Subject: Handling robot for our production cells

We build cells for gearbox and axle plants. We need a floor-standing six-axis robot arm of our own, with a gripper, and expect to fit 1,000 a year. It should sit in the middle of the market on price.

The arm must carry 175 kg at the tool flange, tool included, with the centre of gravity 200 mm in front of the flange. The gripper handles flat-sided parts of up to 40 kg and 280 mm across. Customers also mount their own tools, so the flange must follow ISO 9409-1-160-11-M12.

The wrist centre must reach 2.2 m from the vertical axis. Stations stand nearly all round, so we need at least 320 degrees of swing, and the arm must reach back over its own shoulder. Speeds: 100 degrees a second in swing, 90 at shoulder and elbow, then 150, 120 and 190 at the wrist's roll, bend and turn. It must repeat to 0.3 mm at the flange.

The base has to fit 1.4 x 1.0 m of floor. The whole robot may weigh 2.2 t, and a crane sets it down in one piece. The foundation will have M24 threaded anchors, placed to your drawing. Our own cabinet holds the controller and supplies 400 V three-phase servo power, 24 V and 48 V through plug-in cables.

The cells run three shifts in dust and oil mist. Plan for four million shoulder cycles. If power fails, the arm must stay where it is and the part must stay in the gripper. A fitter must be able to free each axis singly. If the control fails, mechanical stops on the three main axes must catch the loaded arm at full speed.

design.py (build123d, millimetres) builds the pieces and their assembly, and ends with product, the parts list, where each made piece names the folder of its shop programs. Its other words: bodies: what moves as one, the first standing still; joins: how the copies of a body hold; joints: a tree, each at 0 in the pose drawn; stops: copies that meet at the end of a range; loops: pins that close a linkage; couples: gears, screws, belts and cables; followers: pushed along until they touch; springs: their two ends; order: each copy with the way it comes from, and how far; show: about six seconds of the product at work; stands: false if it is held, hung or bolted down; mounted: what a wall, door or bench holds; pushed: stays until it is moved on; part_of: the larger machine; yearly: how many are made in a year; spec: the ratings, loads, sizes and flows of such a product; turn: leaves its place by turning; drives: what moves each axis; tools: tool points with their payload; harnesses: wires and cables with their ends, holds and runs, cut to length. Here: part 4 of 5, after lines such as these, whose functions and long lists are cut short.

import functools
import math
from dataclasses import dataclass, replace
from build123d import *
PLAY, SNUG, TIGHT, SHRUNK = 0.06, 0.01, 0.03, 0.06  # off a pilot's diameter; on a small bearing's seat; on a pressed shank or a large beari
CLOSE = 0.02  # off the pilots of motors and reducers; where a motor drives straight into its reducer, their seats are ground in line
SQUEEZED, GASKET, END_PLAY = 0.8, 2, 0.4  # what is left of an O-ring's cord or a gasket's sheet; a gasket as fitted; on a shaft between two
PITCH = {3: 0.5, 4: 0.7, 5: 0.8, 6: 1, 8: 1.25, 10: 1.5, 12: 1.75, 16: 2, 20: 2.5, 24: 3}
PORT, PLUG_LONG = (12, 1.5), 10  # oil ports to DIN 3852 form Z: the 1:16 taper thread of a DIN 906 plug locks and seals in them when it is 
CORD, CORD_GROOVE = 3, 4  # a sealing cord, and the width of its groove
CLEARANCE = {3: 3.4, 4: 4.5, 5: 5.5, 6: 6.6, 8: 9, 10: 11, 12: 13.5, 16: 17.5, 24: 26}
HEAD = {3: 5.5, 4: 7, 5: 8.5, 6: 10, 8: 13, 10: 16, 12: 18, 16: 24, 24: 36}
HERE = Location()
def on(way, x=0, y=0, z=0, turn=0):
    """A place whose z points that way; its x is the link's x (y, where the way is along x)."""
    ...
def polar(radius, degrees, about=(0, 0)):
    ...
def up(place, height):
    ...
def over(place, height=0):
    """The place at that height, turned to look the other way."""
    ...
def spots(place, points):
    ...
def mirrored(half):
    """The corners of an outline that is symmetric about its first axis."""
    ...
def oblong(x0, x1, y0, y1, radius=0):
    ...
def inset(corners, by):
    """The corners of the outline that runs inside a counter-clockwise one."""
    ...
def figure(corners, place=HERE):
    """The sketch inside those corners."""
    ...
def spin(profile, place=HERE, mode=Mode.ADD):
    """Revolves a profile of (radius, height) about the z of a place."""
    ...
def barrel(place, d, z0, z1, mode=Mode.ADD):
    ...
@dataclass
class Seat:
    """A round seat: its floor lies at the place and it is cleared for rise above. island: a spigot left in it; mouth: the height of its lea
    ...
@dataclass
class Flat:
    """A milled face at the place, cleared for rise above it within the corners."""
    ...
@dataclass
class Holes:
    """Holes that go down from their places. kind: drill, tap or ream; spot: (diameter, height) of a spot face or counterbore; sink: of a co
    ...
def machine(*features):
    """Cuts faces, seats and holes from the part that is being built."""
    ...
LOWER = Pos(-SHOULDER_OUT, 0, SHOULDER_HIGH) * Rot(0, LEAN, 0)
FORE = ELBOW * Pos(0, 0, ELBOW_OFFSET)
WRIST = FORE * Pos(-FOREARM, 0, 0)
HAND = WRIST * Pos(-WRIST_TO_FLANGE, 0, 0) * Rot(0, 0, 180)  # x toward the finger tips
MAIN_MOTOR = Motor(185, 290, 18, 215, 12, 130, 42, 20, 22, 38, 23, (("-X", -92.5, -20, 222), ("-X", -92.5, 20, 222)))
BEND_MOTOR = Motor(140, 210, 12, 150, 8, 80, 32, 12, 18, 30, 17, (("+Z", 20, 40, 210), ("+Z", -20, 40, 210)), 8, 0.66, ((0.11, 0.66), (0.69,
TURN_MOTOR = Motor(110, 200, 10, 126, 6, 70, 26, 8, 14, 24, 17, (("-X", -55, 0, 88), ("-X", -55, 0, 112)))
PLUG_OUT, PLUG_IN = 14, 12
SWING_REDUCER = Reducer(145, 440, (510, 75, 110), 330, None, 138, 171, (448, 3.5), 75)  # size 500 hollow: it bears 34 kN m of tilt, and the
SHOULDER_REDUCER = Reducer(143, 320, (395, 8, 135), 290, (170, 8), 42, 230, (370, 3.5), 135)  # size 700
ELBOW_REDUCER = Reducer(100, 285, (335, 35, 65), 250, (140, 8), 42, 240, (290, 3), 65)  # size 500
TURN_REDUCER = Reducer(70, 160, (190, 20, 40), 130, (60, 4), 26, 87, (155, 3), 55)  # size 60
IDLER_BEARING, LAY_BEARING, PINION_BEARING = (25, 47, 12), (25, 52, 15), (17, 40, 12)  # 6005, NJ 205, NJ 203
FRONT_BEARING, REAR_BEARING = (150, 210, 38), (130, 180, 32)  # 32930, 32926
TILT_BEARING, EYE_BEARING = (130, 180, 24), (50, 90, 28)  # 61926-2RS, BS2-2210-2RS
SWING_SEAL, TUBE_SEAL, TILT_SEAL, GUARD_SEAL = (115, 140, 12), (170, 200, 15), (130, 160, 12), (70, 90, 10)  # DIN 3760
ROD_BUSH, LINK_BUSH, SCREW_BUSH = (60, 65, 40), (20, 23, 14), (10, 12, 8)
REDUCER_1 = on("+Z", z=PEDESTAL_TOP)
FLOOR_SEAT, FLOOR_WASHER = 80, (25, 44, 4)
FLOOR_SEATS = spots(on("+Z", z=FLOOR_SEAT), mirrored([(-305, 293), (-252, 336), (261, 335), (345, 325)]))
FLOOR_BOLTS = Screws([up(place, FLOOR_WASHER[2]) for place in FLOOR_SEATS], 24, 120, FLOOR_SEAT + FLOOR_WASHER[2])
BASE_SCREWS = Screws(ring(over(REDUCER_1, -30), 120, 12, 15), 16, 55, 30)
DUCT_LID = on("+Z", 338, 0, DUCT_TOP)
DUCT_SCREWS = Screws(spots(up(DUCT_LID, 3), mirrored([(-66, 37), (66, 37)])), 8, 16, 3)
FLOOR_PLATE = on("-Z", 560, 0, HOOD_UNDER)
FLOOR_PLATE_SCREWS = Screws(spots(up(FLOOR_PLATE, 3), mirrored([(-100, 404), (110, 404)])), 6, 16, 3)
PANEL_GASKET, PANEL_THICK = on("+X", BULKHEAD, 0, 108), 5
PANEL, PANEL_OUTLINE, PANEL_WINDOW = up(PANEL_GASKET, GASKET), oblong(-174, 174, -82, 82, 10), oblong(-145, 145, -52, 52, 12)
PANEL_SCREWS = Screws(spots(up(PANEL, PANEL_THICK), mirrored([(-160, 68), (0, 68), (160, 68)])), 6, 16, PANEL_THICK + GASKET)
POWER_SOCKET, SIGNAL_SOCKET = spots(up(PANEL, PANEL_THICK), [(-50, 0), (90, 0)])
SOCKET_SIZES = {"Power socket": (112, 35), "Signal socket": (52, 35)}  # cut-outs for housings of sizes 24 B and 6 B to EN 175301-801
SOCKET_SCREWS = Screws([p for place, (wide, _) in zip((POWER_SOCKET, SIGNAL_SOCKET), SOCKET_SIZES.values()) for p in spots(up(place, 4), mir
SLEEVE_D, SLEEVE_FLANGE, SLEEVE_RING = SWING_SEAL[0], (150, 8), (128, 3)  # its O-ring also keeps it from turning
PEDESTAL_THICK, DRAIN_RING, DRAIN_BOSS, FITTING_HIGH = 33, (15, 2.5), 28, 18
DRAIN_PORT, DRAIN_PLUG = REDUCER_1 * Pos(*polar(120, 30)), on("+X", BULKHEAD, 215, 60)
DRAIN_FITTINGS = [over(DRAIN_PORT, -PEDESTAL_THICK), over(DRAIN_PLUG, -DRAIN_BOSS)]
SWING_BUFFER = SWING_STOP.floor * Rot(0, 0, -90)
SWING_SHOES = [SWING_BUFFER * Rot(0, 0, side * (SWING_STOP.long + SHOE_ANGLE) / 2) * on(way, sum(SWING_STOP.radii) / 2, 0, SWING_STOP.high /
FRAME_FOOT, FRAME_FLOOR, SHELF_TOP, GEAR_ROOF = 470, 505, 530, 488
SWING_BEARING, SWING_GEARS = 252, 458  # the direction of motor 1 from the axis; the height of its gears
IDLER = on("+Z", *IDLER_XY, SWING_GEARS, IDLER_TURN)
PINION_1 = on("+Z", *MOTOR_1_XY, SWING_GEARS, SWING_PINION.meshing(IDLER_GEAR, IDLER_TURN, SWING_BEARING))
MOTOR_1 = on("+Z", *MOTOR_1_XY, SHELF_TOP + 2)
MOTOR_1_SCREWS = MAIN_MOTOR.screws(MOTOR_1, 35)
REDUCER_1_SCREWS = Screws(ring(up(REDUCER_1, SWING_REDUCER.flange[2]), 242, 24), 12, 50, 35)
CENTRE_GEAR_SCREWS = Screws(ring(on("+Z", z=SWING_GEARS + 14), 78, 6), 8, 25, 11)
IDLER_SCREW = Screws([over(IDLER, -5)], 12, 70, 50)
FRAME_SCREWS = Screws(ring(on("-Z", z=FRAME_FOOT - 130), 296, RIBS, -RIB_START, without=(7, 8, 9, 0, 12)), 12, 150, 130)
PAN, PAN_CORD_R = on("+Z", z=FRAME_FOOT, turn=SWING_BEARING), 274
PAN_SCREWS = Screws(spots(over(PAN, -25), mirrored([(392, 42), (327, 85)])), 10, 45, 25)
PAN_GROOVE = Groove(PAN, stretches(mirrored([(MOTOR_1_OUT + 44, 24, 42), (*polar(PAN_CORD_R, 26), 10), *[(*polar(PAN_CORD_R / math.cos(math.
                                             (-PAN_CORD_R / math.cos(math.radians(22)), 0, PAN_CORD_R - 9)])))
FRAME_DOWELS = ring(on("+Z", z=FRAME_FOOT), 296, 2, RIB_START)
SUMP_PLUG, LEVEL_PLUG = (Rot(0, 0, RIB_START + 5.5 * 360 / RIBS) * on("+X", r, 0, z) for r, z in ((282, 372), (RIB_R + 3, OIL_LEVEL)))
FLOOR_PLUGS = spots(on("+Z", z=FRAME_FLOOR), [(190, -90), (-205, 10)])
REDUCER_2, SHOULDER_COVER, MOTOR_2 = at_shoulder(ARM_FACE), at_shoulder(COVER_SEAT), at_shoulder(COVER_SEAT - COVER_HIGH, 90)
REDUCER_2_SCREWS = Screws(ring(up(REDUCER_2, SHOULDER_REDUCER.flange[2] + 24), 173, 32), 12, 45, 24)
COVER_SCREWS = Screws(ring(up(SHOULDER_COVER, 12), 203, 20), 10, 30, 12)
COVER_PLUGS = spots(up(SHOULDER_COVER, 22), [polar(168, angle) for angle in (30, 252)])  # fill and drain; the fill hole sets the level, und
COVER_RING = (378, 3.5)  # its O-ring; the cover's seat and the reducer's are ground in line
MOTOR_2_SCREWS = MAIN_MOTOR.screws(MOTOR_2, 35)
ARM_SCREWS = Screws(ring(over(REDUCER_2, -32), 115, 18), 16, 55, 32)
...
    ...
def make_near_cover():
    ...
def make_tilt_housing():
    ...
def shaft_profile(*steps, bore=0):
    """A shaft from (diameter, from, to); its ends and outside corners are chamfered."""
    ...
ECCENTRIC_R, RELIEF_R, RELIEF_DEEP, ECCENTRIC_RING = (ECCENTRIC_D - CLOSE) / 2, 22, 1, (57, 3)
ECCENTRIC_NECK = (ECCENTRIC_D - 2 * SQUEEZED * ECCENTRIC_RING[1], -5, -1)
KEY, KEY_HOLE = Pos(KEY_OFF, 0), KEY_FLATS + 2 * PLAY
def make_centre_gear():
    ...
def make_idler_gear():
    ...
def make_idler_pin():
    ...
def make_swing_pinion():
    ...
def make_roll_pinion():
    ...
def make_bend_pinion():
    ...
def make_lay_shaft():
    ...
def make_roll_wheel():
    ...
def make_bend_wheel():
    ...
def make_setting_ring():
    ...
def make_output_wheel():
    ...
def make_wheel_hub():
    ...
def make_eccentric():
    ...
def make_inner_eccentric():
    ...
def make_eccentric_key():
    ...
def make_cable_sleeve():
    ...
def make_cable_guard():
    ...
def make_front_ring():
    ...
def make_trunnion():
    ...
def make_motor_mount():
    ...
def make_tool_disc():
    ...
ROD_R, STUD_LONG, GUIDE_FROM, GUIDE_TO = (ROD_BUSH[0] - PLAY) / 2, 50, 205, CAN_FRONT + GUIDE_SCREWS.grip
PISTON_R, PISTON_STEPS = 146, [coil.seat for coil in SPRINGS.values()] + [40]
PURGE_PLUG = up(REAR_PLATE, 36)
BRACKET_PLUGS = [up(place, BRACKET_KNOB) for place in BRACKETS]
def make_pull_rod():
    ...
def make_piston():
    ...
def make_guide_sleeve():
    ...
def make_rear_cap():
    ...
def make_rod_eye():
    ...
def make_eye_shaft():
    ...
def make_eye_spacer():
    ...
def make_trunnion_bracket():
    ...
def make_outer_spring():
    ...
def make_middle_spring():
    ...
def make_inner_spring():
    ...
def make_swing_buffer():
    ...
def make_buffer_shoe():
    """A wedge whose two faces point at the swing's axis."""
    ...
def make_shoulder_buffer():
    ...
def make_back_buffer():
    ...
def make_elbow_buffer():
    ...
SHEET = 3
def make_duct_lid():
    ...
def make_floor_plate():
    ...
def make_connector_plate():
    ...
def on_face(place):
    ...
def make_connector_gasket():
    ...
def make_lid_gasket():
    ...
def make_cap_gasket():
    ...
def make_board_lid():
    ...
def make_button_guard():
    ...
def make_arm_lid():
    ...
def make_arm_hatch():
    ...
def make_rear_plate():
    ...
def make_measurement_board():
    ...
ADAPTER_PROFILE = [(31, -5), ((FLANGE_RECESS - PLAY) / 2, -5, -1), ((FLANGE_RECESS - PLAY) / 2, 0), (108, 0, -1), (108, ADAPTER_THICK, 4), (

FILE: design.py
ADAPTER_HOLES = inside(FLANGE, ADAPTER_SCREWS.clear(spot=15), PALM_SCREWS.tapped(), Holes([up(TOOL_PLUG, ADAPTER_THICK)], HAND_LEAD_WAY.d, ADAPTER_THICK + 1, "ream", True),
                       dowel_slot(up(FLANGE_DOWEL[0], ADAPTER_THICK), FLANGE, 12, ADAPTER_THICK + 1), dowel_holes(PALM_DOWELS, 8))
PALM_BLOCK = HAND * on("-Y", y=PALM_HALF)
PALM_OUTLINE = mirrored([(PALM_FRONT, 114, 4), (42, 114, 4), (ADAPTER_THICK, 96, 4)])
PALM_TAPS = [PLATE_SCREWS.tapped().only(*pair).within(PALM_BLOCK) for pair in ((0, 5), (6, 11))]
PALM_AHEAD = inside(PALM_BLOCK, Seat(up(GRIP_MOTOR, ADAPTER_THICK - PALM_FRONT - 1), 60, 45, 45), PALM_SCREWS.clear(spot=13), GRIP_MOTOR_SCREWS.tapped(), replace(HAND_LEAD_WAY, depth=45))
PALM_BEHIND = inside(PALM_BLOCK, *hole_and_slot(PALM_DOWELS, 8))
PLATE_HOLES = inside(PLATES[0], PLATE_SCREWS.clear().only(*range(6)))
PLATE_DOWELS = inside(PLATES[0], *hole_and_slot(NOSE_DOWELS[:2], 8))
NOSE_OUTLINE = oblong(NOSE_FROM, NOSE_TO, -19, 19, 4)
NOSE_SIDES = inside(PALM_BLOCK, dowel_holes(NOSE_DOWELS[:2], 8), dowel_holes(NOSE_DOWELS[2:], 8))
NOSE_SEATS = inside(PALM_BLOCK, *[Seat(over(place, THRUST_BEARING[2]), THRUST_BEARING[1] + 0.2, deep, deep)
                                 for place, deep in zip(THRUST_BEARINGS, (THRUST_BEARING[2], THRUST_BEARING[2] + NOSE_TO - THRUST_NUT))])
NOSE_BORE = inside(PALM_BLOCK, Holes([over(THRUST_BEARINGS[0], THRUST_BEARING[2])], SCREW_BUSH[1], SCREW_BUSH[2] + 1, "ream"))
OUTER_LINK_OUTLINE = oblong(-LINK_R, LINK_LONG + LINK_R, -LINK_R, LINK_R, LINK_R - 0.5)
CRANK = Rot(0, 0, CRANK_OPEN - 90 - LINK_OPEN)


def on_crank(x, y, size):
    return (*tuple((CRANK * Pos(x, y)).position)[:2], size)


INNER_LINK_OUTLINE = [on_crank(63, -13, 4), on_crank(63, 13, 4), (14, -LINK_R, 11), *OUTER_LINK_OUTLINE[1:3], (-LINK_R + 1, LINK_R, LINK_R - 0.5)]
CRANK_SLOT = [Flat(up(CRANK, -1), oblong(43, 80, -5.05, 5.05, 5), LINK_THICK + 2)]
LINK_BORE = [Seat(up(HERE, -1), LINK_BUSH[1], LINK_THICK + 1, LINK_THICK + 1)]
LINK_ENDS = [Holes([place * Pos(LINK_LONG, 0)], CLEARANCE[10], LINK_THICK + 0.5, through=True, sink=LINK_SINK) for place in (up(HERE, LINK_THICK), over(HERE))]
FINGER_OUTLINE = [(-LINK_R + 6, FINGER_FACE, 14), (FINGER_LONG, FINGER_FACE, 2), (FINGER_LONG, 3, 5), (-16, 78, 30), (HEEL[0] - 2, HEEL[1] + 27, LINK_R), (HEEL[0] - 28, HEEL[1] - 2, LINK_R), (-22, 28, 30)]
FINGER_BORES = [[Seat(up(end, FINGER_HALF - LINK_BUSH[2]), LINK_BUSH[1], LINK_BUSH[2], LINK_BUSH[2]) for end in ends] for ends in (spots(HERE, [(0, 0), HEEL]), map(over, spots(HERE, [(0, 0), HEEL])))]
FINGER_HOLES = [Holes(spots(up(HERE, FINGER_HALF), [(0, 0), HEEL]), 21, 2 * FINGER_HALF + 0.5, through=True)]
FINGER_FLANK = [(235, -6, 12), (76, 14, 60), (-75, 102, 12), (0, 160, 12), (235, 60, 12)]
FINGER_FLANKS = [[Flat(up(face, FINGER_HALF - 7), [(x, side * y, r) for x, y, r in FINGER_FLANK], 8)] for face, side in ((HERE, 1), (over(HERE), -1))]
PAD_OUTLINE = oblong(-87, 87, -FINGER_HALF + 0.5, FINGER_HALF - 0.5, 3)
PALM_PIN_PROFILE = shaft_profile((PIN_D, -PALM_HALF, -FINGER_HALF), (27, -FINGER_HALF, FINGER_HALF), (PIN_D, FINGER_HALF, PALM_HALF))
PIN_END = LINK_GAP + PIN_INSET
FINGER_PIN_PROFILE = [(0, -PIN_END), (PIN_D / 2, -PIN_END, -PIN_CONE), (PIN_D / 2, PIN_END, -PIN_CONE), (0, PIN_END)]
PALM_PIN_TAPS = inside(PALM_PINS[0], PLATE_SCREWS.tapped().only(1, 10))
FINGER_PIN_TAPS = inside(FINGER_PINS[0], LINK_SCREWS.tapped().only(0, 1))
GRIP_MOTOR_NOSE = 104
CROSSHEAD = HAND * on("-Y", CROSSHEAD_X)
CROSSHEAD_OUTLINE = oblong(-15, 15, -CROSS_PIN - 10, CROSS_PIN + 10, 5)
CROSSHEAD_HOLES = [Holes(spots(up(HERE, FINGER_HALF), mirrored([(0, CROSS_PIN)])), 10, 2 * FINGER_HALF + 0.5, "ream", True)]
CROSSHEAD_NUT = inside(CROSSHEAD, Seat(up(BALL_NUT, -31), NUT_BODY, 31, 31), NUT_SCREWS.tapped())


def make_gripper_adapter():
    with BuildPart() as part:
        spin(ADAPTER_PROFILE)
        machine(*ADAPTER_HOLES)
    return part.part


def make_palm_block():
    with BuildPart() as part:
        extrude(figure(PALM_OUTLINE), 2 * PALM_HALF)
        machine(*PALM_TAPS, *PALM_AHEAD, *PALM_BEHIND)
    return part.part


def make_side_plate():
    with BuildPart() as part:
        extrude(figure(PLATE_OUTLINE), PLATE_THICK)
        chamfer(part.edges().group_by(Axis.Z)[-1], PLATE_CHAMFER)
        machine(*PLATE_HOLES, *PLATE_DOWELS)
    return part.part


def make_nose_block():
    with BuildPart() as part:
        extrude(figure(NOSE_OUTLINE), 2 * PALM_HALF)
        machine(*NOSE_SIDES, *NOSE_SEATS, *NOSE_BORE)
    return part.part


def make_outer_link():
    with BuildPart() as part:
        extrude(figure(OUTER_LINK_OUTLINE), LINK_THICK)
        machine(*LINK_BORE, *LINK_ENDS)
    return part.part


def make_inner_link():
    with BuildPart() as part:
        extrude(figure(INNER_LINK_OUTLINE), LINK_THICK)
        machine(*CRANK_SLOT, *LINK_BORE, *LINK_ENDS)
    return part.part


def make_finger():
    with BuildPart() as part:
        extrude(figure(FINGER_OUTLINE), FINGER_HALF, both=True)
        machine(*FINGER_HOLES, *FINGER_BORES[0], *FINGER_BORES[1], *FINGER_FLANKS[0], *FINGER_FLANKS[1])
    return part.part


def make_finger_pad():
    with BuildPart() as part:
        extrude(figure(PAD_OUTLINE), PAD_THICK)
    return part.part


def make_palm_pin():
    with BuildPart() as part:
        spin(PALM_PIN_PROFILE)
        machine(*PALM_PIN_TAPS)
    return part.part


def make_finger_pin():
    with BuildPart() as part:
        spin(FINGER_PIN_PROFILE)
        machine(*FINGER_PIN_TAPS)
    return part.part


def make_crosshead():
    with BuildPart() as part:
        extrude(figure(CROSSHEAD_OUTLINE), FINGER_HALF, both=True)
        machine(*CROSSHEAD_HOLES, *CROSSHEAD_NUT)
    return part.part


# ================================================================ bought parts
RUN = 0.04  # radial play between the fixed and the turning part of a unit


@functools.cache
def make_screw(d, length, sunk=False):
    with BuildPart() as part:
        head = [(d / 2, -0.62 * d), (1.12 * d, 0), (0, 0)] if sunk else [(d / 2, 0), (HEAD[d] / 2, 0), (HEAD[d] / 2, d, -0.09 * d), (0, d)]
        spin([(0, -length), (d / 2, -length, -min(0.6, 0.12 * d)), *head])
        extrude(figure([polar((0.35 if sunk else 0.47) * d, 60 * k) for k in range(6)], up(HERE, head[-1][1])), -(0.44 if sunk else 0.55) * d, mode=Mode.SUBTRACT)
    return part.part


def make_dowel(d, length):
    with BuildPart() as part:
        spin([(0, 0), (d / 2, 0, -d / 10), (d / 2, length, -d / 10), (0, length)])
    return part.part


def make_ring(d, outer, wide):
    """A plain bush or a lip seal, oversize as it is sold."""
    with BuildPart() as part:
        spin(oblong(d / 2, (outer + TIGHT) / 2, 0, wide, -0.25))
    return part.part


def raceway(d, outer, wide, split, play):
    r, deep = d / 2 + split * (outer - d) + play, 0.06 * (outer - d)
    return [(r, 0), (r, 0.3 * wide + play), (r - deep, 0.3 * wide + play), (r - deep, 0.7 * wide - play), (r, 0.7 * wide - play), (r, wide)]


def make_inner_ring(d, outer, wide, split=0.16, one_rib=False):
    """one_rib: of form NJ, which slides into the rollers of its outer ring."""
    track = raceway(d, outer, wide, split, 0)
    with BuildPart() as part:
        spin([(d / 2, 0, -0.5), *([(track[3][0], 0, -1), *track[3:]] if one_rib else track), (d / 2, wide, -0.5)])
    return part.part


def make_outer_ring(d, outer, wide, split=0.16):
    with BuildPart() as part:
        spin([(outer / 2, 0, -0.5), (outer / 2, wide, -0.5), *raceway(d, outer, wide, split, RUN)[::-1]])
    return part.part


def face_groove(size, z, way, place=HERE):
    """The groove for an O-ring (bore, cord) in a face at z; way: to which side of it the metal lies."""
    spin(oblong(size[0] / 2 - 0.5, size[0] / 2 + size[1] + 1, z, z + way * SQUEEZED * size[1]), place, Mode.SUBTRACT)


def in_groove(place, size):
    return up(place, SQUEEZED * size[1] / 2)


def make_o_ring(bore, cord):
    with BuildPart() as part:
        Torus((bore + cord) / 2, cord / 2)
    return part.part


def make_cord(groove):
    with BuildPart() as part:
        sweep(Face(Wire.make_circle(CORD / 2, Plane(groove.line @ 0, z_dir=groove.line % 0))), groove.line)
    return part.part


def make_screw_plug(d=PORT[0], length=PLUG_LONG):
    with BuildPart() as part:
        spin([(0, -length), (d / 2, -length, -0.6), (d / 2, 0, -0.6), (0, 0)])
        extrude(figure([polar(0.29 * d, 60 * k) for k in range(6)]), -d / 2, mode=Mode.SUBTRACT)
    return part.part


def make_gauge_plug():
    with BuildPart() as part:
        (d, long), (head, high) = GAUGE_PLUG, GAUGE_PLUG_HEAD
        spin([(0, -long), (GAUGE_PIN / 2 - 0.5, -long), (d / 2, 3 - long), (d / 2, 0), (head / 2, 0), (head / 2, high, 1), (0, high)])
    return part.part


def make_washer(bore, outer, thick):
    with BuildPart() as part:
        spin(oblong(bore / 2, outer / 2, 0, thick))
    return part.part


def make_grommet(bore, groove, plunger=0):
    with BuildPart() as part:
        lips = [(groove / 2 + 2, -2), (groove / 2 + 2, 0), (groove / 2, 0), (groove / 2, SHEET), (groove / 2 + 2, SHEET), (groove / 2 + 2, SHEET + 4, 2)]
        dome = [(0, SHEET + 4), (0, SHEET + 3 - plunger), (2.5, SHEET + 3 - plunger), (2.5, SHEET + 3), (bore / 2, SHEET + 3)]
        spin([(bore / 2, -2), *lips, *(dome if plunger else [(bore / 2, SHEET + 4, 3)])])
    return part.part


def make_clip(d, lift=0):
    with BuildPart() as part:
        eye = clip_eye(d, lift) * on("+X")
        extrude(figure(oblong(-10, 10, -9, eye.position.Y, 3)), CLIP_FOOT)
        extrude(figure(oblong(-9, 9, eye.position.Y - 2, eye.position.Y + 1)), lift + 2 * CLIP_FOOT)
        barrel(eye, d + 2 * CLIP_FOOT - 0.4, -10, 10)
        barrel(eye, d, -11, 11, Mode.SUBTRACT)
        barrel(HERE, CLEARANCE[6], -1, CLIP_FOOT + 1, Mode.SUBTRACT)
    return part.part


def make_cable_entry():
    with BuildPart() as part:
        extrude(figure(inset(oblong(-ENTRY_SIZE[0] / 2, ENTRY_SIZE[0] / 2, -ENTRY_SIZE[1] / 2, ENTRY_SIZE[1] / 2, 12), -0.5)), 12)
        extrude(figure(oblong(-ENTRY_SIZE[0] / 2 - 5, ENTRY_SIZE[0] / 2 + 5, -ENTRY_SIZE[1] / 2 - 5, ENTRY_SIZE[1] / 2 + 5, 15)), -3)
        machine(*[Holes([Pos(x, 0, 12)], d + 0.6, 16, through=True) for (x, _), d in zip(BOARD_PLUGS, SIGNAL_CABLES)])
    return part.part


def make_cap_grommet():
    with BuildPart() as part:
        extrude(figure(spout(0.5, -0.2), up(SPOUT, SPOUT_SPAN[0])), SPOUT_SPAN[1] - SPOUT_SPAN[0])
        for end, lip in zip(SPOUT_SPAN, (-3, 3)):
            extrude(figure(spout(3, -0.2), up(SPOUT, end)), lip)
        barrel(SPOUT * Pos(0, SPOUT_NOTCH[1] / 2), WRIST_BUNDLE, 0, 130, Mode.SUBTRACT)
    return part.part

def make_socket(wide, high):
    with BuildPart() as part:
        extrude(figure(oblong(-wide / 2 - 14, wide / 2 + 14, -high / 2 - 4, high / 2 + 4, 5)), 4)
        extrude(figure(oblong(-wide / 2 + 0.5, wide / 2 - 0.5, -high / 2 + 0.5, high / 2 - 0.5, 3), up(HERE, -14)), 42)
        extrude(figure(oblong(-wide / 2 + 4, wide / 2 - 4, -high / 2 + 4, high / 2 - 4, 2), up(HERE, 28)), -14, mode=Mode.SUBTRACT)
        machine(Holes(spots(up(HERE, 4), mirrored([(-wide / 2 - 9, 16), (wide / 2 + 9, 16)])), CLEARANCE[4], 5, through=True))
    return part.part


def motor_stack(motor):
    """Where stator, brake and resolver lie in the case."""
    return [(round(motor.length * a), round(motor.length * b)) for a, b in motor.stack]


def motor_bore(motor):
    return motor.side / 2 - motor.wall


def make_motor_case(motor):
    half, notch, lid = motor.side / 2, motor.circle / 2 * math.sqrt(0.5) - HEAD[motor.screw] / 2 - 2, motor.length - round(motor.side / 4)
    with BuildPart() as part:
        extrude(figure(oblong(-half, half, -half, half, round(motor.side / 7))), motor.length)
        chamfer(part.edges().group_by(Axis.Z)[-1], 2)
        for k in range(4):
            extrude(figure([(notch, notch, HEAD[motor.screw] / 2), (half + 5, notch - 4), (half + 5, half + 5), (notch - 4, half + 5)], on("+Z", z=motor.flange, turn=90 * k)), motor.length, mode=Mode.SUBTRACT)
        for turn in (0, 180):
            for x in (-0.36 * half, 0.36 * half):  # flutes
                flute = [(x - 0.2 * half, half + 1), (x - 0.14 * half, half - 7), (x + 0.14 * half, half - 7), (x + 0.2 * half, half + 1)]
                extrude(figure(flute, on("+Z", z=motor.flange + 4, turn=turn)), lid - motor.flange - 8, mode=Mode.SUBTRACT)
        seam = figure(oblong(-half - 1, half + 1, -half - 1, half + 1), up(HERE, lid)) - figure(oblong(-half + 1.2, half - 1.2, -half + 1.2, half - 1.2), up(HERE, lid))
        extrude(seam, 1.5, mode=Mode.SUBTRACT)
        for place in spots(up(HERE, motor.length), mirrored([(-notch + 8, notch - 2), (notch - 8, notch - 2)])):  # the lid's screws
            spin(oblong(half / 30, half / 18, -2, 0), place, Mode.SUBTRACT)
        spin([(0, -4), ((motor.pilot - CLOSE) / 2, -4, -0.8), ((motor.pilot - CLOSE) / 2, 0), (0, 0)])
        (z0, _), _, (_, z1) = motor_stack(motor)
        spin([(0, -4), (motor.shaft / 2 + RUN, -4), (motor.shaft / 2 + RUN, z0), (motor_bore(motor), z0), (motor_bore(motor), z1), (motor.bore / 2 + RUN, z1), (motor.bore / 2 + RUN, z1 + 7), (0, z1 + 7)], mode=Mode.SUBTRACT)
        face_groove(motor.o_ring, 0, 1)
        for place in motor.plugs(HERE):
            barrel(place, motor.plug, -PLUG_IN, 1, Mode.SUBTRACT)
        machine(motor.screws(HERE, motor.flange).clear())
    return part.part


def make_motor_ring(motor, k):
    """0: the wound stator, 1: the brake, 2: the resolver."""
    with BuildPart() as part:
        spin(oblong(motor.bore / 2 + 0.5 if k else motor.rotor * motor_bore(motor) + 0.8, motor_bore(motor), *motor_stack(motor)[k], -3))
    return part.part


def make_rotor(motor):
    (z0, z1), _, (_, z2) = motor_stack(motor)
    with BuildPart() as part:
        spin(shaft_profile((motor.shaft, -motor.shaft_out, z0 + 0.05), (2 * motor.rotor * motor_bore(motor), z0 + 0.05, z1), (motor.bore, z1, z2 + 6.95)))
        barrel(HERE, motor.bore, -motor.shaft_out, motor.bore_deep - motor.shaft_out, Mode.SUBTRACT)
    return part.part


def main_bearings(reducer, play):
    """The line between carrier and case, with the shoulder of the two angular-contact bearings."""
    r, z0, z1 = reducer.carrier / 2 + play, 0.3 * reducer.length - play, 0.7 * reducer.length + play
    return [(r, z0), (r + 8, z0), (r + 8, z1), (r, z1), (r, reducer.length)]


def make_reducer_case(reducer, *holes):
    (flange, z0, z1), foot, r = reducer.flange, 8 if reducer.length > 80 else 4, (reducer.case - CLOSE) / 2
    with BuildPart() as part:
        skirt = [(r, foot, -1), (r, z0)] if z0 > foot else []
        spin([(reducer.carrier / 2 + RUN, foot), *skirt, ((flange - PLAY) / 2, z0, -0.5), ((flange - PLAY) / 2, z1, -1), (r, z1), (r, reducer.length, -1), *main_bearings(reducer, RUN)[::-1]])
        cord = reducer.o_ring[1]
        if reducer.groove in (z0, z1):
            face_groove(reducer.o_ring, reducer.groove, 1 if reducer.groove == z0 else -1)
        else:
            spin(oblong(reducer.case / 2 - SQUEEZED * cord, r + 1, reducer.groove - 0.64 * cord, reducer.groove + 0.64 * cord), mode=Mode.SUBTRACT)
        machine(*holes)
    return part.part


def make_reducer_carrier(reducer, *holes):
    bore = reducer.input_d / 2 + RUN
    with BuildPart() as part:
        if reducer.spigot:
            foot = [(0, 20), (0, -reducer.spigot[1]), ((reducer.spigot[0] - PLAY) / 2, -reducer.spigot[1], -0.8), ((reducer.spigot[0] - PLAY) / 2, 0)]
            hub = [(bore, 20)]
        else:
            foot = [(SLEEVE_D / 2 + 0.1, 20), (SLEEVE_D / 2 + 0.1, 0, -1)]
            hub = [(bore, 40), (bore + 5, 40), (bore + 5, 20)]
        spin([*foot, ((reducer.carrier - PLAY) / 2, 0, -1), ((reducer.carrier - PLAY) / 2, 6), (reducer.carrier / 2, 7), *main_bearings(reducer, 0), (bore, reducer.length), *hub])
        if not reducer.spigot:
            face_groove(SLEEVE_RING, 0, 1)
            face_groove(DRAIN_RING, 0, 1, REDUCER_1.inverse() * DRAIN_PORT)
            barrel(REDUCER_1.inverse() * DRAIN_PORT, 10, 0, reducer.length, Mode.SUBTRACT)
        machine(*holes)
    return part.part


def make_reducer_input(reducer, motor=None, *holes):
    r, end = reducer.input_d / 2, reducer.input_end
    with BuildPart() as part:
        if motor:
            profile = [(r, end), ((motor.bore + TIGHT) / 2, end), ((motor.bore + TIGHT) / 2, end + motor.bore_deep - 2, -1), (0, end + motor.bore_deep - 2), (0, 22), (r, 22, -1)]
        else:
            profile = [(r, reducer.length + 2), (90, reducer.length + 2), (90, end, -0.8), (SLEEVE_D / 2 + 2, end), (SLEEVE_D / 2 + 2, 20 + RUN),
                       (r + 5, 20 + RUN), (r + 5, 40 - RUN), (r, 40 - RUN)]
        spin(profile)
        machine(*holes)
    return part.part


def make_slip_ring_stator():
    """Its lead bush stands in the reducer's flange, and keeps it from turning."""
    with BuildPart() as part:
        add(make_outer_ring(*SLIP_RING_SIZE, split=0.25))
        spin(shaft_profile((LEAD_WAY.d - 0.4, -LEAD_BUSH, 0.2), (12, 0.2, 24)), SLIP_RING.inverse() * LEAD_WAY.places[0])
    return part.part


def make_slip_ring_rotor():
    """Its contact post stands in the tool disc, which takes it along."""
    with BuildPart() as part:
        add(make_inner_ring(*SLIP_RING_SIZE, split=0.25))
        barrel(SLIP_RING.inverse() * TOOL_PLUG, HAND_LEAD_WAY.d - 0.4, PALM_FRONT - HAND_LEAD_WAY.depth - 1, -CONTACT_GAP)
    return part.part


def make_tool_plug():
    with BuildPart() as part:
        spin(shaft_profile((HAND_LEAD_WAY.d - 2, -CONTACT_GAP, 0), (HAND_LEAD_WAY.d + 2 * TIGHT, 0, ADAPTER_THICK)))
    return part.part


def make_hose_fitting():
    with BuildPart() as part:
        spin(shaft_profile((12, -10, 0), (16, 0, FITTING_HIGH)))
        extrude(figure([polar(17 / math.sqrt(3), 60 * k) for k in range(6)]), 8)
        barrel(HERE, 8, -10, FITTING_HIGH, Mode.SUBTRACT)
    return part.part


def make_ball_screw():
    """Its flatted shank slides in the motor's shaft, so that the thrust bearings take all its push and pull."""
    with BuildPart() as part:
        spin(shaft_profile((10 - PLAY, GRIP_MOTOR_NOSE - 20, GRIP_MOTOR_NOSE + 1), (BALL_SCREW, GRIP_MOTOR_NOSE + 1, NOSE_FROM), (SCREW_BUSH[0] - PLAY, NOSE_FROM, THRUST_NUT - 1), (10, THRUST_NUT - 1, NOSE_TO)))
        extrude(figure(oblong(4 - PLAY / 2, 6, -5, 5)), GRIP_MOTOR_NOSE + 0.5, mode=Mode.SUBTRACT)
    return part.part


def make_ball_nut():
    with BuildPart() as part:
        spin(shaft_profile((NUT_BODY - PLAY, -26, 0), (48, 0, NUT_SCREWS.grip), (NUT_BODY, NUT_SCREWS.grip, 16)))
        extrude(figure(oblong(-20, 20, -30, 30)), 30, both=True, mode=Mode.INTERSECT)
        barrel(HERE, BALL_SCREW + 2 * RUN, -30, 30, Mode.SUBTRACT)
        machine(NUT_SCREWS.clear(past=0).within(BALL_NUT))
    return part.part


def make_thrust_washer(d, outer, z0, z1):
    with BuildPart() as part:
        spin(oblong(d / 2, outer / 2, z0, z1, -0.3))
    return part.part


def make_lock_nut():
    with BuildPart() as part:
        extrude(figure([polar(16 / math.sqrt(3), 60 * k) for k in range(6)]), 8.4)
        spin([(0, 8), (7.5, 8), (7.5, 11.4, -1.1), (0, 11.4)])
        barrel(HERE, 10, -1, 12, Mode.SUBTRACT)
    return part.part


def make_grip_motor_case():
    with BuildPart() as part:
        extrude(figure(oblong(-36, 36, -36, 36, 6)), 8)
        spin(shaft_profile((60 - PLAY, -94, 4), (48, 4, 28)))
        spin(shaft_profile((32 + 2 * RUN, -RUN, 20 + RUN), (22 + 2 * RUN, 20 + RUN, 29)), mode=Mode.SUBTRACT)
        machine(GRIP_MOTOR_SCREWS.clear().within(GRIP_MOTOR))
    return part.part


def make_grip_motor_output():
    with BuildPart() as part:
        spin(shaft_profile((32, 0, 20), (22, 20, GRIP_MOTOR_NOSE - PALM_FRONT)))
        barrel(HERE, 10, GRIP_MOTOR_NOSE - PALM_FRONT - 22, GRIP_MOTOR_NOSE - PALM_FRONT, Mode.SUBTRACT)
        extrude(figure(oblong(4, 6, -5, 5)), GRIP_MOTOR_NOSE - PALM_FRONT)
    return part.part


# ================================================================ where the copies stand
def in_lower_arm(screws):
    return replace(screws, places=[LOWER * p for p in screws.places])


CLIP_PLACES = {name: LOWER * place if name == "hatch" else place for name, (place, *_) in CLIPS.items()}
SCREWS = {"Floor bolt": FLOOR_BOLTS, "Base screw": BASE_SCREWS, "Duct screw": DUCT_SCREWS, "Floor plate screw": FLOOR_PLATE_SCREWS, "Panel screw": PANEL_SCREWS, "Socket screw": SOCKET_SCREWS,
          "Swing case screw": REDUCER_1_SCREWS, "Centre gear screw": CENTRE_GEAR_SCREWS, "Idler screw": IDLER_SCREW, "Frame screw": FRAME_SCREWS, "Swing flange screw": MOTOR_1_SCREWS,
          "Shoulder case screw": REDUCER_2_SCREWS, "Shoulder cover screw": COVER_SCREWS, "Shoulder flange screw": MOTOR_2_SCREWS, "Lifting point screw": LIFTING_SCREWS, "Lid screw": BOX_SCREWS,
          "Board screw": BOARD_SCREWS, "Bracket screw": BRACKET_SCREWS, "Arm screw": ARM_SCREWS, "Elbow screw": ELBOW_SCREWS, "Arm lid screw": in_lower_arm(ARM_LID_SCREWS),
          "Hatch screw": in_lower_arm(HATCH_SCREWS), "Eye shaft screw": EYE_SHAFT_SCREWS, "Rear plate screw": REAR_PLATE_SCREWS, "Rear cap screw": REAR_CAP_SCREWS, "Guide screw": GUIDE_SCREWS,
          "Piston screw": PISTON_SCREWS, "Elbow case screw": REDUCER_3_SCREWS, "Elbow flange screw": MOTOR_3_SCREWS, "Roll flange screw": MOTOR_4_SCREWS, "Front ring screw": FRONT_RING_SCREWS,
          "Gear cover screw": GEAR_COVER_SCREWS, "Cable cap screw": CABLE_CAP_SCREWS, "Roll hub screw": ROLL_WHEEL_SCREWS, "Wrist screw": WRIST_SCREWS, "Bend flange screw": MOTOR_5_SCREWS,
          "Far cover screw": FAR_COVER_SCREWS, "Near cover screw": NEAR_COVER_SCREWS, "Bend hub screw": BEND_WHEEL_SCREWS, "Trunnion screw": TRUNNION_SCREWS, "Turn case screw": REDUCER_6_SCREWS,
          "Turn flange screw": MOTOR_6_SCREWS, "Disc screw": DISC_SCREWS, "Adapter screw": ADAPTER_SCREWS, "Palm screw": PALM_SCREWS, "Grip flange screw": GRIP_MOTOR_SCREWS,
          "Plate screw": PLATE_SCREWS, "Link screw": LINK_SCREWS, "Nut screw": NUT_SCREWS, "Earth screw": EARTH_SCREWS, "Guard screw": GUARD_SCREWS,
          "Shoulder buffer screw": SHOULDER_BUFFER_SCREWS, "Elbow buffer screw": ELBOW_BUFFER_SCREWS, "Index screw": index_screws(OUTER_ECCENTRICS),
          "Pan screw": PAN_SCREWS, "Back buffer screw": BACK_BUFFER_SCREWS, "Cheek screw": CHEEK_SCREWS,
          "Clip screw": replace(CLIP_SCREWS, places=[up(p, CLIP_FOOT) for p in CLIP_PLACES.values()])}
MAIN_MOTORS = [MOTOR_1, MOTOR_2, MOTOR_3, MOTOR_4]
MAIN_PLUGS = [p for place in MAIN_MOTORS for p in MAIN_MOTOR.plugs(place)]
WRIST_PLUGS = BEND_MOTOR.plugs(MOTOR_5) + TURN_MOTOR.plugs(MOTOR_6)
SCREW_PLUGS = [SUMP_PLUG, LEVEL_PLUG, *FLOOR_PLUGS, *COVER_PLUGS, *BRACKET_PLUGS, PURGE_PLUG, *ELBOW_PLUGS, *ROLL_PLUGS, *BEND_PLUGS, DRAIN_PLUG]
LAY_BEARINGS = [place for lay in (ROLL_LAY, BEND_LAY) for place in (up(lay, LAY_FACE - LAY_BEARING[2]), over(lay, CASE_JOINT + LAY_BEARING[2]))]
TILT_HUBS = [BEND_HUB, TRUNNION_HUB]
FINGER_BUSHES = [up(end, FINGER_HALF - LINK_BUSH[2]) for pin in FINGER_PINS for end in (pin, over(pin))]
REDUCER_TAPS = {"Swing reducer carrier": BASE_SCREWS.tapped().within(REDUCER_1), "Swing reducer input": CENTRE_GEAR_SCREWS.tapped().within(REDUCER_1),
                "Shoulder reducer case": REDUCER_2_SCREWS.tapped().within(REDUCER_2), "Shoulder reducer carrier": ARM_SCREWS.tapped().within(REDUCER_2),
                "Elbow reducer carrier": ELBOW_SCREWS.tapped().within(REDUCER_3), "Turn reducer carrier": DISC_SCREWS.tapped().within(REDUCER_6)}


def make_motor_plug(motor):
    with BuildPart() as part:
        spin(shaft_profile((motor.plug, -PLUG_IN, 0), (motor.plug - 2, 0, PLUG_OUT)))
        extrude(figure([polar(0.62 * motor.plug, 60 * k) for k in range(6)]), 6)
    return part.part


def at(places, piece):
    return [place * piece for place in places]


def screws(name):
    return at(SCREWS[name].places, make_screw(SCREWS[name].d, SCREWS[name].length, SCREWS[name].sunk))


if __name__ == "__main__":
    main_case = make_motor_case(MAIN_MOTOR)
    assembly = Compound(children=[
        HERE * make_base(),  # Base-1
        DUCT_LID * make_duct_lid(),  # Duct lid-1
        FLOOR_PLATE * make_floor_plate(),  # Floor plate-1
        on_face(PANEL_GASKET) * make_connector_gasket(),  # Connector gasket-1
        PANEL * make_connector_plate(),  # Connector plate-1
        POWER_SOCKET * make_socket(*SOCKET_SIZES["Power socket"]),  # Power socket-1
        SIGNAL_SOCKET * make_socket(*SOCKET_SIZES["Signal socket"]),  # Signal socket-1
        REDUCER_1 * make_cable_sleeve(),  # Cable sleeve-1
        HERE * make_swing_housing(),  # Swing housing-1
        REDUCER_1 * make_reducer_case(SWING_REDUCER, REDUCER_1_SCREWS.clear().within(REDUCER_1)),  # Swing reducer case-1
        REDUCER_1 * make_reducer_carrier(SWING_REDUCER, REDUCER_TAPS["Swing reducer carrier"]),  # Swing reducer carrier-1
        REDUCER_1 * make_reducer_input(SWING_REDUCER, None, REDUCER_TAPS["Swing reducer input"]),  # Swing reducer input-1
        on("+Z", z=SWING_GEARS) * make_centre_gear(),  # Centre gear-1
        IDLER * make_idler_gear(),  # Idler gear-1
        IDLER * make_idler_pin(),  # Idler pin-1
        *at([up(IDLER, z) for z in (-1, 13)], make_inner_ring(*IDLER_BEARING)),  # Idler bearing inner
        *at([up(IDLER, z) for z in (-1, 13)], make_outer_ring(*IDLER_BEARING)),  # Idler bearing outer
        PINION_1 * make_swing_pinion(),  # Swing pinion-1
        HERE * make_frame(),  # Frame-1
        up(PAN, -PAN_GROOVE.deep / 2) * make_cord(PAN_GROOVE),  # Pan cord-1
        *at(LIFTING_POINTS, make_screw_plug(*LIFTING_PLUG)),  # Lifting plug
        on("+Z", z=GEAR_ROOF) * make_ring(*SWING_SEAL),  # Swing seal-1
        *at([up(p, -12) for p in FRAME_DOWELS + FLANGE_DOWEL], make_dowel(12, 24)),  # Large dowel
        *at([up(p, -8) for p in GEAR_COVER_DOWELS + FAR_COVER_DOWELS + NOSE_DOWELS + PALM_DOWELS], make_dowel(8, 16)),  # Small dowel
        *at(SCREW_PLUGS, make_screw_plug()),  # Oil plug
        *at(DRAIN_FITTINGS, make_hose_fitting()),  # Hose fitting
        MOTOR_1 * main_case,  # White motor case-1
        *at(MAIN_MOTORS[1:], main_case),  # Main motor case
        *at(MAIN_MOTORS, make_motor_ring(MAIN_MOTOR, 0)),  # Main motor stator
        *at(MAIN_MOTORS, make_motor_ring(MAIN_MOTOR, 1)),  # Main motor brake
        *at(MAIN_MOTORS, make_motor_ring(MAIN_MOTOR, 2)),  # Main motor resolver
        *at(MAIN_MOTORS, make_rotor(MAIN_MOTOR)),  # Main motor rotor
        *at(MAIN_PLUGS, make_motor_plug(MAIN_MOTOR)),  # Main plug
        on_face(BOX_FACE) * make_lid_gasket(),  # Lid gasket-1
        BOX_LID * make_board_lid(),  # Board lid-1
        *at([over(p, SHEET) for p in spots(BOX_LID, BOARD_HOLES)], make_ring(3, 4.2, STANDOFF)),  # Standoff
        BOARD * make_measurement_board(),  # Measurement board-1
        *at(spots(BOX_LID, BUTTONS), make_grommet(11, 14, plunger=7.6)),  # Button boot
        BUTTON_GUARD * make_button_guard(),  # Button guard-1
        BOX_ENTRY * make_cable_entry(),  # Cable entry-1
        REDUCER_2 * make_reducer_case(SHOULDER_REDUCER, REDUCER_TAPS["Shoulder reducer case"]),  # Shoulder reducer case-1
        REDUCER_2 * make_reducer_carrier(SHOULDER_REDUCER, REDUCER_TAPS["Shoulder reducer carrier"]),  # Shoulder reducer carrier-1
        REDUCER_2 * make_reducer_input(SHOULDER_REDUCER, MAIN_MOTOR),  # Shoulder reducer input-1
        SHOULDER_COVER * make_shoulder_cover(),  # Shoulder cover-1
        in_groove(SHOULDER_COVER, COVER_RING) * make_o_ring(*COVER_RING),  # Cover O-ring-1
        in_groove(REDUCER_1, SLEEVE_RING) * make_o_ring(*SLEEVE_RING),  # Sleeve O-ring-1
        in_groove(up(REDUCER_1, SWING_REDUCER.groove), SWING_REDUCER.o_ring) * make_o_ring(*SWING_REDUCER.o_ring),  # Swing O-ring-1
        in_groove(DRAIN_PORT, DRAIN_RING) * make_o_ring(*DRAIN_RING),  # Drain O-ring-1
        in_groove(over(REDUCER_2, SHOULDER_REDUCER.groove), SHOULDER_REDUCER.o_ring) * make_o_ring(*SHOULDER_REDUCER.o_ring),  # Shoulder O-ring-1
        in_groove(over(REDUCER_3, ELBOW_REDUCER.groove), ELBOW_REDUCER.o_ring) * make_o_ring(*ELBOW_REDUCER.o_ring),  # Elbow O-ring-1
        up(REDUCER_6, TURN_REDUCER.groove) * make_o_ring(*TURN_REDUCER.o_ring),  # Turn O-ring-1
        *at([in_groove(p, MAIN_MOTOR.o_ring) for p in MAIN_MOTORS], make_o_ring(*MAIN_MOTOR.o_ring)),  # Main motor O-ring
        in_groove(MOTOR_5, BEND_MOTOR.o_ring) * make_o_ring(*BEND_MOTOR.o_ring),  # Bend motor O-ring-1
        in_groove(MOTOR_6, TURN_MOTOR.o_ring) * make_o_ring(*TURN_MOTOR.o_ring),  # Turn motor O-ring-1
        SWING_BUFFER * make_swing_buffer(),  # Swing buffer-1
        *at(SWING_SHOES, make_buffer_shoe()),  # Buffer shoe
        *at(SHOULDER_STOP.buffers, make_shoulder_buffer()),  # Shoulder buffer
        *at(BACK_BUFFERS, make_back_buffer()),  # Back buffer

        *at(ELBOW_STOP.buffers, make_elbow_buffer()),  # Elbow buffer
        LOWER * make_lower_arm(),  # Lower arm-1
        *at([LOWER * lid for lid in ARM_LIDS], make_arm_lid()),  # Arm lid
        *at([LOWER * lid for lid in ARM_LIDS], make_grommet(*GROMMET)),  # Arm grommet
        LOWER * HATCH * make_arm_hatch(),  # Arm hatch-1
        BALANCER * make_balancer_housing(),  # Balancer housing-1
        *at(BRACKETS, make_trunnion_bracket()),  # Trunnion bracket
        *at([*(up(p, 1) for p in BRACKETS), up(BALANCER, GUIDE_FROM), up(BALANCER, GUIDE_TO - ROD_BUSH[2])], make_ring(*ROD_BUSH)),  # Balancer bush
        BALANCER * make_guide_sleeve(),  # Guide sleeve-1
        REAR_PLATE * make_rear_plate(),  # Rear plate-1
        REAR_PLATE * make_rear_cap(),  # Rear cap-1
        ROD * make_pull_rod(),  # Pull rod-1
        ROD * make_piston(),  # Piston-1
        up(ROD, PISTON_STEPS[0]) * make_outer_spring(),  # Outer spring-1
        up(ROD, PISTON_STEPS[1]) * make_middle_spring(),  # Middle spring-1
        up(ROD, PISTON_STEPS[2]) * make_inner_spring(),  # Inner spring-1
        up(BALANCER, BALANCER_SPAN) * make_rod_eye(),  # Rod eye-1
        up(ROD_FLATS[0], 0.5) * make_screw_plug(*ROD_SET_SCREW),  # Rod set screw-1
        up(EYE, -EYE_BEARING[2] / 2) * make_inner_ring(*EYE_BEARING),  # Eye bearing inner-1
        up(EYE, -EYE_BEARING[2] / 2) * make_outer_ring(*EYE_BEARING),  # Eye bearing outer-1
        EYE * make_eye_shaft(),  # Eye shaft-1
        EYE * make_eye_spacer(),  # Eye spacer-1
        REDUCER_3 * make_reducer_case(ELBOW_REDUCER, REDUCER_3_SCREWS.clear().within(REDUCER_3)),  # Elbow reducer case-1
        REDUCER_3 * make_reducer_carrier(ELBOW_REDUCER, REDUCER_TAPS["Elbow reducer carrier"]),  # Elbow reducer carrier-1
        REDUCER_3 * make_reducer_input(ELBOW_REDUCER, MAIN_MOTOR),  # Elbow reducer input-1
        FORE * make_arm_housing(),  # Arm housing-1
        FRONT_RING * make_front_ring(),  # Front ring-1
        up(FRONT_RING, 2) * make_ring(*TUBE_SEAL),  # Tube seal-1
        up(TUBE, TUBE_SHOULDER) * make_inner_ring(*FRONT_BEARING),  # Front bearing inner-1
        up(TUBE, TUBE_SHOULDER) * make_outer_ring(*FRONT_BEARING),  # Front bearing outer-1
        up(ROLL_HUB, HUB_LONG - REAR_BEARING[2]) * make_inner_ring(*REAR_BEARING),  # Rear bearing inner-1
        up(ROLL_HUB, HUB_LONG - REAR_BEARING[2]) * make_outer_ring(*REAR_BEARING),  # Rear bearing outer-1
        TUBE * make_forearm_tube(),  # Forearm tube-1
        *at([ROLL_HUB, BEND_HUB], make_output_wheel()),  # Output wheel
        *at([ROLL_HUB, BEND_HUB], make_wheel_hub()),  # Wheel hub
        *at([ROLL_LAY, BEND_LAY], make_lay_shaft()),  # Lay shaft
        *at(INNER_ECCENTRICS, make_inner_eccentric()),  # Inner eccentric
        *at(OUTER_ECCENTRICS, make_eccentric()),  # Eccentric
        *at([up(p * KEY, -KEY_DEEP) for p in OUTER_ECCENTRICS], make_eccentric_key()),  # Eccentric key
        *at([up(p, sum(ECCENTRIC_NECK[1:]) / 2) for p in OUTER_ECCENTRICS], make_o_ring(*ECCENTRIC_RING)),  # Eccentric O-ring
        *at(LAY_BEARINGS, make_inner_ring(*LAY_BEARING, one_rib=True)),  # Lay bearing inner
        *at(LAY_BEARINGS, make_outer_ring(*LAY_BEARING)),  # Lay bearing outer
        ROLL_LAY_WHEEL * make_roll_wheel(),  # Roll wheel-1
        PINION_4 * make_roll_pinion(),  # Roll pinion-1
        *at([up(p, CASE_JOINT) for p in (PINION_4, PINION_5)], make_inner_ring(*PINION_BEARING, split=0.2)),  # Pinion bearing inner
        *at([up(p, CASE_JOINT) for p in (PINION_4, PINION_5)], make_outer_ring(*PINION_BEARING, split=0.2)),  # Pinion bearing outer
        *at([ROLL_HUB, BEND_HUB], make_setting_ring()),  # Setting ring
        ROLL_HUB * make_cable_guard(),  # Cable guard-1
        GEAR_COVER * make_gear_cover(),  # Gear cover-1
        GEAR_COVER * make_ring(*GUARD_SEAL),  # Guard seal-1
        on_face(CAP_FACE) * make_cap_gasket(),  # Cap gasket-1
        CABLE_CAP * make_cap_grommet(),  # Cap grommet-1
        CABLE_CAP * make_cable_cap(),  # Cable cap-1
        WRIST * make_fork(),  # Fork-1
        FAR_COVER * make_far_cover(),  # Far cover-1
        NEAR_COVER * make_near_cover(),  # Near cover-1
        up(NEAR_GROOVE.place, -NEAR_GROOVE.deep / 2) * make_cord(NEAR_GROOVE),  # Wrist cord-1
        BEND_GAUGE[0] * make_gauge_plug(),  # Gauge plug-1
        BEND_LAY_WHEEL * make_bend_wheel(),  # Bend wheel-1
        PINION_5 * make_bend_pinion(),  # Bend pinion-1
        MOTOR_5 * make_motor_case(BEND_MOTOR),  # Bend motor case-1
        MOTOR_5 * make_motor_ring(BEND_MOTOR, 0),  # Bend motor stator-1
        MOTOR_5 * make_motor_ring(BEND_MOTOR, 1),  # Bend motor brake-1
        MOTOR_5 * make_motor_ring(BEND_MOTOR, 2),  # Bend motor resolver-1
        MOTOR_5 * make_rotor(BEND_MOTOR),  # Bend motor rotor-1
        *at(WRIST_PLUGS, make_motor_plug(BEND_MOTOR)),  # Wrist plug
        *at([up(hub, HUB_LONG - TILT_BEARING[2]) for hub in TILT_HUBS], make_inner_ring(*TILT_BEARING)),  # Tilt bearing inner
        *at([up(hub, HUB_LONG - TILT_BEARING[2]) for hub in TILT_HUBS], make_outer_ring(*TILT_BEARING)),  # Tilt bearing outer
        *at([up(hub, TILT_SEAL_AT) for hub in TILT_HUBS], make_ring(*TILT_SEAL)),  # Tilt seal
        TRUNNION_HUB * make_trunnion(),  # Trunnion-1
        WRIST * make_tilt_housing(),  # Tilt housing-1
        AXIS_6 * make_motor_mount(),  # Motor mount-1
        MOTOR_6 * make_motor_case(TURN_MOTOR),  # Turn motor case-1
        MOTOR_6 * make_motor_ring(TURN_MOTOR, 0),  # Turn motor stator-1
        MOTOR_6 * make_motor_ring(TURN_MOTOR, 1),  # Turn motor brake-1
        MOTOR_6 * make_motor_ring(TURN_MOTOR, 2),  # Turn motor resolver-1
        MOTOR_6 * make_rotor(TURN_MOTOR),  # Turn motor rotor-1
        REDUCER_6 * make_reducer_case(TURN_REDUCER, *inside(REDUCER_6, REDUCER_6_SCREWS.clear(), LEAD_WAY)),  # Turn reducer case-1
        REDUCER_6 * make_reducer_carrier(TURN_REDUCER, REDUCER_TAPS["Turn reducer carrier"]),  # Turn reducer carrier-1
        REDUCER_6 * make_reducer_input(TURN_REDUCER, TURN_MOTOR),  # Turn reducer input-1
        SLIP_RING * make_slip_ring_stator(),  # Slip ring stator-1
        SLIP_RING * make_slip_ring_rotor(),  # Slip ring rotor-1
        FLANGE * make_tool_disc(),  # Tool disc-1
        FLANGE * make_gripper_adapter(),  # Gripper adapter-1
        TOOL_PLUG * make_tool_plug(),  # Tool plug-1
        PALM_BLOCK * make_palm_block(),  # Palm block-1
        over(HAND_LEAD_WAY.places[0]) * make_ring(*LEAD_GROMMET),  # Lead grommet-1
        PALM_BLOCK * make_nose_block(),  # Nose block-1
        *at(PLATES, make_side_plate()),  # Side plate
        GRIP_MOTOR * make_grip_motor_case(),  # Grip motor case-1
        GRIP_MOTOR * make_grip_motor_output(),  # Grip motor output-1
        HAND * on("+X") * make_ball_screw(),  # Ball screw-1
        BALL_NUT * make_ball_nut(),  # Ball nut-1
        up(THRUST_BEARINGS[0], THRUST_BEARING[2]) * make_ring(*SCREW_BUSH),  # Nose bush-1
        *at(THRUST_BEARINGS, make_thrust_washer(THRUST_BEARING[0], THRUST_BEARING[1] - 0.2, 0, 3)),  # Thrust bearing inner
        *at(THRUST_BEARINGS, make_thrust_washer(THRUST_BEARING[0] + 1, THRUST_BEARING[1], 3 + RUN, THRUST_BEARING[2])),  # Thrust bearing outer
        HAND * on("+X", THRUST_NUT) * make_lock_nut(),  # Thrust nut-1
        CROSSHEAD * make_crosshead(),  # Crosshead-1
        *at(spots(up(CROSSHEAD, -40), mirrored([(0, CROSS_PIN)])), make_dowel(10 + TIGHT, 80)),  # Crosshead pin
        *at(PALM_PINS, make_palm_pin()),  # Palm pin
        *at(LINK_PLACES[0:2] + LINK_PLACES[4:6], make_inner_link()),  # Inner link
        *at(LINK_PLACES[2:4] + LINK_PLACES[6:8], make_outer_link()),  # Outer link
        *at(LINK_PLACES + FINGER_BUSHES, make_ring(*LINK_BUSH)),  # Link bush
        *at(FINGER_PINS, make_finger_pin()),  # Finger pin
        *at(FINGERS, make_finger()),  # Finger
        *at(PADS, make_finger_pad()),  # Finger pad
        CLIP_PLACES["base"] * make_clip(*CLIPS["base"][1:]),  # Base clip-1
        CLIP_PLACES["floor"] * make_clip(*CLIPS["floor"][1:]),  # Floor clip-1
        CLIP_PLACES["wall"] * make_clip(*CLIPS["wall"][1:]),  # Wall clip-1
        CLIP_PLACES["hatch"] * make_clip(*CLIPS["hatch"][1:]),  # Hatch clip-1
        CLIP_PLACES["barrel"] * make_clip(*CLIPS["barrel"][1:]),  # Barrel clip-1
        CLIP_PLACES["crest"] * make_clip(*CLIPS["crest"][1:]),  # Crest clip-1
        CLIP_PLACES["cap"] * make_clip(*CLIPS["cap"][1:]),  # Cap clip-1
        CLIP_PLACES["cheek"] * make_clip(*CLIPS["cheek"][1:]),  # Cheek clip-1
        CLIP_PLACES["box"] * make_clip(*CLIPS["box"][1:]),  # Box clip-1
        CLIP_PLACES["spine"] * make_clip(*CLIPS["spine"][1:]),  # Spine clip-1
        *at(EARTHS, make_washer(*EARTH_WASHER)),  # Earth washer
        *at(FLOOR_SEATS, make_washer(*FLOOR_WASHER)),  # Floor washer
        *at(FLOOR_BOLTS.places, make_screw(FLOOR_BOLTS.d, FLOOR_BOLTS.grip)),  # Floor bolt
        *screws("Base screw"),  # Base screw
        *screws("Duct screw"),  # Duct screw
        *screws("Floor plate screw"),  # Floor plate screw
        *screws("Panel screw"),  # Panel screw
        *screws("Socket screw"),  # Socket screw
        *screws("Swing case screw"),  # Swing case screw
        *screws("Centre gear screw"),  # Centre gear screw
        *screws("Idler screw"),  # Idler screw
        *screws("Frame screw"),  # Frame screw
        *screws("Swing flange screw"),  # Swing flange screw
        *screws("Shoulder case screw"),  # Shoulder case screw
        *screws("Shoulder cover screw"),  # Shoulder cover screw
        *screws("Shoulder flange screw"),  # Shoulder flange screw
        *screws("Lifting point screw"),  # Lifting point screw
        *screws("Lid screw"),  # Lid screw
        *screws("Board screw"),  # Board screw
        *screws("Bracket screw"),  # Bracket screw
        *screws("Arm screw"),  # Arm screw
        *screws("Elbow screw"),  # Elbow screw
        *screws("Arm lid screw"),  # Arm lid screw
        *screws("Hatch screw"),  # Hatch screw
        *screws("Eye shaft screw"),  # Eye shaft screw
        *screws("Rear plate screw"),  # Rear plate screw
        *screws("Rear cap screw"),  # Rear cap screw
        *screws("Guide screw"),  # Guide screw
        *screws("Piston screw"),  # Piston screw
        *screws("Elbow case screw"),  # Elbow case screw
        *screws("Elbow flange screw"),  # Elbow flange screw
        *screws("Roll flange screw"),  # Roll flange screw
        *screws("Front ring screw"),  # Front ring screw
        *screws("Gear cover screw"),  # Gear cover screw
        *screws("Cable cap screw"),  # Cable cap screw
        *screws("Roll hub screw"),  # Roll hub screw
        *screws("Wrist screw"),  # Wrist screw
        *screws("Bend flange screw"),  # Bend flange screw
        *screws("Far cover screw"),  # Far cover screw
        *screws("Near cover screw"),  # Near cover screw
        *screws("Bend hub screw"),  # Bend hub screw
        *screws("Trunnion screw"),  # Trunnion screw
        *screws("Turn case screw"),  # Turn case screw
        *screws("Turn flange screw"),  # Turn flange screw
        *screws("Disc screw"),  # Disc screw
        *screws("Adapter screw"),  # Adapter screw
        *screws("Palm screw"),  # Palm screw
        *screws("Grip flange screw"),  # Grip flange screw
        *screws("Plate screw"),  # Plate screw
        *screws("Link screw"),  # Link screw
        *screws("Nut screw"),  # Nut screw
        *screws("Earth screw"),  # Earth screw
        *screws("Guard screw"),  # Guard screw
        *screws("Shoulder buffer screw"),  # Shoulder buffer screw
        *screws("Elbow buffer screw"),  # Elbow buffer screw
        *screws("Index screw"),  # Index screw
        *screws("Pan screw"),  # Pan screw
        *screws("Back buffer screw"),  # Back buffer screw
        *screws("Cheek screw"),  # Cheek screw
        *screws("Clip screw"),  # Clip screw
    ])


# ================================================================ the product
ORANGE, BLACK = "#f07800 paint", "black anodised"
IRON, GEAR_STEEL, STEEL, PLATE, ALLOY, CAST_ALLOY = "ductile iron", "alloy steel 42CrMo4", "steel C45", "mild steel S235", "aluminium 6061-T6", "aluminium A356"
MADE = [(IRON, ORANGE, "Base", "Swing housing", "Frame", "Shoulder cover", "Lower arm", "Balancer housing", "Guide sleeve", "Arm housing", "Forearm tube", "Fork", "Tilt housing", "Front ring",
         "Trunnion bracket"),
        (IRON, "cast iron", "Piston"),
        (CAST_ALLOY, ORANGE, "Gear cover", "Cable cap", "Far cover", "Near cover"),
        (GEAR_STEEL, "steel", "Centre gear", "Idler gear", "Swing pinion"),
        ("case-hardening steel 16MnCr5", "steel", "Output wheel", "Lay shaft", "Roll wheel", "Roll pinion", "Bend wheel", "Bend pinion"),
        (GEAR_STEEL, "steel", "Idler pin", "Eye shaft"),
        (STEEL, "chrome", "Pull rod"),
        (STEEL, "blackened steel", "Rod eye", "Eye spacer", "Trunnion", "Palm pin", "Finger pin"),
        (GEAR_STEEL, "blackened steel", "Inner link"),
        (STEEL, ORANGE, "Tool disc"),
        (PLATE, ORANGE, "Duct lid", "Connector plate", "Board lid", "Arm lid", "Arm hatch", "Rear plate"),
        (PLATE, "black paint", "Floor plate"),
        (ALLOY, ORANGE, "Rear cap"),
        (ALLOY, "aluminium", "Motor mount"),
        (ALLOY, BLACK, "Gripper adapter", "Palm block", "Nose block", "Side plate", "Outer link", "Finger", "Crosshead"),
        ("spring steel", "black paint", *SPRINGS),
        (STEEL, "steel", "Cable sleeve", "Cable guard", "Setting ring"),
        ("rubber NBR", "#d8d8d8 rubber", "Finger pad"),
        ("rubber NBR", "black rubber", "Connector gasket", "Lid gasket"),
        ("FR4", "green", "Measurement board"),
        (STEEL, "blackened steel", "Eccentric"),
        (STEEL, "steel", "Wheel hub"),
        (PLATE, ORANGE, "Button guard"),
        (STEEL, "blackened steel", "Buffer shoe"),
        ("TPU", "#d87818 rubber", "Swing buffer", "Shoulder buffer", "Elbow buffer", "Back buffer"),
        (STEEL, "steel", "Inner eccentric", "Eccentric key"),
        ("rubber NBR", "black rubber", "Cap gasket")]
PIECES = {name: {"folder": name.lower().replace(" ", "_"), "material": material, "finish": finish} for material, finish, *names in MADE for name in names}
PAINTED_SCREWS = ("Floor bolt", "Duct screw", "Shoulder cover screw", "Shoulder flange screw", "Lifting point screw", "Bracket screw", "Rear plate screw", "Rear cap screw", "Elbow flange screw",
                  "Roll flange screw", "Front ring screw", "Wrist screw", "Near cover screw")
PIECES |= {name: {"bought": s.name, "finish": ORANGE if name in PAINTED_SCREWS else "zinc steel"} for name, s in SCREWS.items()}


def thread(d, pitch, z0, z1, male=True):
    return {"male": male, "d": d, "pitch": pitch, "from": [0, 0, z0], "to": [0, 0, z1]}


def threads_of(holes, pitch=0):
    return [{"male": False, "d": holes.d, "pitch": pitch or PITCH[holes.d], "from": list(p.position), "to": list(up(p, -holes.depth).position)} for p in holes.places]


def buy(what, finish, material, **grams):
    """The pieces of one bought part or unit, with their masses."""
    PIECES.update({name.replace("_", " "): {"bought": what, "finish": finish, "material": material, "grams": g} for name, g in grams.items()})


# At 1.75 N m an ampere the main motor makes 375 V at the shoulder's 3540 rpm; it gives its rated torque without end up to 2000 rpm, and at full speed for the seconds of a move
MAIN_MOTOR_NAME = "AC servo motor 400 V 6.3 kW 30 Nm 17 A (peak 70 Nm, 40 A, 15 kW), 3600 rpm at most, with 24 V brake, resolver and thermistor"
buy(MAIN_MOTOR_NAME, ORANGE, "aluminium", Main_motor_case=9000)
buy(MAIN_MOTOR_NAME, "white paint", "aluminium", White_motor_case=9000)
buy(MAIN_MOTOR_NAME, "steel", "steel", Main_motor_stator=10000, Main_motor_rotor=5500, Main_motor_brake=2600, Main_motor_resolver=400)
buy("AC servo motor 400 V 3.3 kW 19 Nm 8 A, 1660 rpm at most, with 24 V brake, resolver and thermistor", "steel", "steel",
    Bend_motor_case=3900, Bend_motor_stator=6000, Bend_motor_rotor=4400, Bend_motor_brake=1300, Bend_motor_resolver=250)
buy("AC servo motor 400 V 1.5 kW 8 Nm 4 A, 3200 rpm at most, with 24 V brake, resolver and thermistor", "steel", "steel",
    Turn_motor_case=2500, Turn_motor_stator=3000, Turn_motor_rotor=1500, Turn_motor_brake=800, Turn_motor_resolver=200)
buy("hollow cycloidal reducer size 500, ratio 35.6, 4900 Nm, with main bearings for 34 kNm, seal and drain port", "steel", "steel", Swing_reducer_case=62000, Swing_reducer_carrier=63000, Swing_reducer_input=5000)
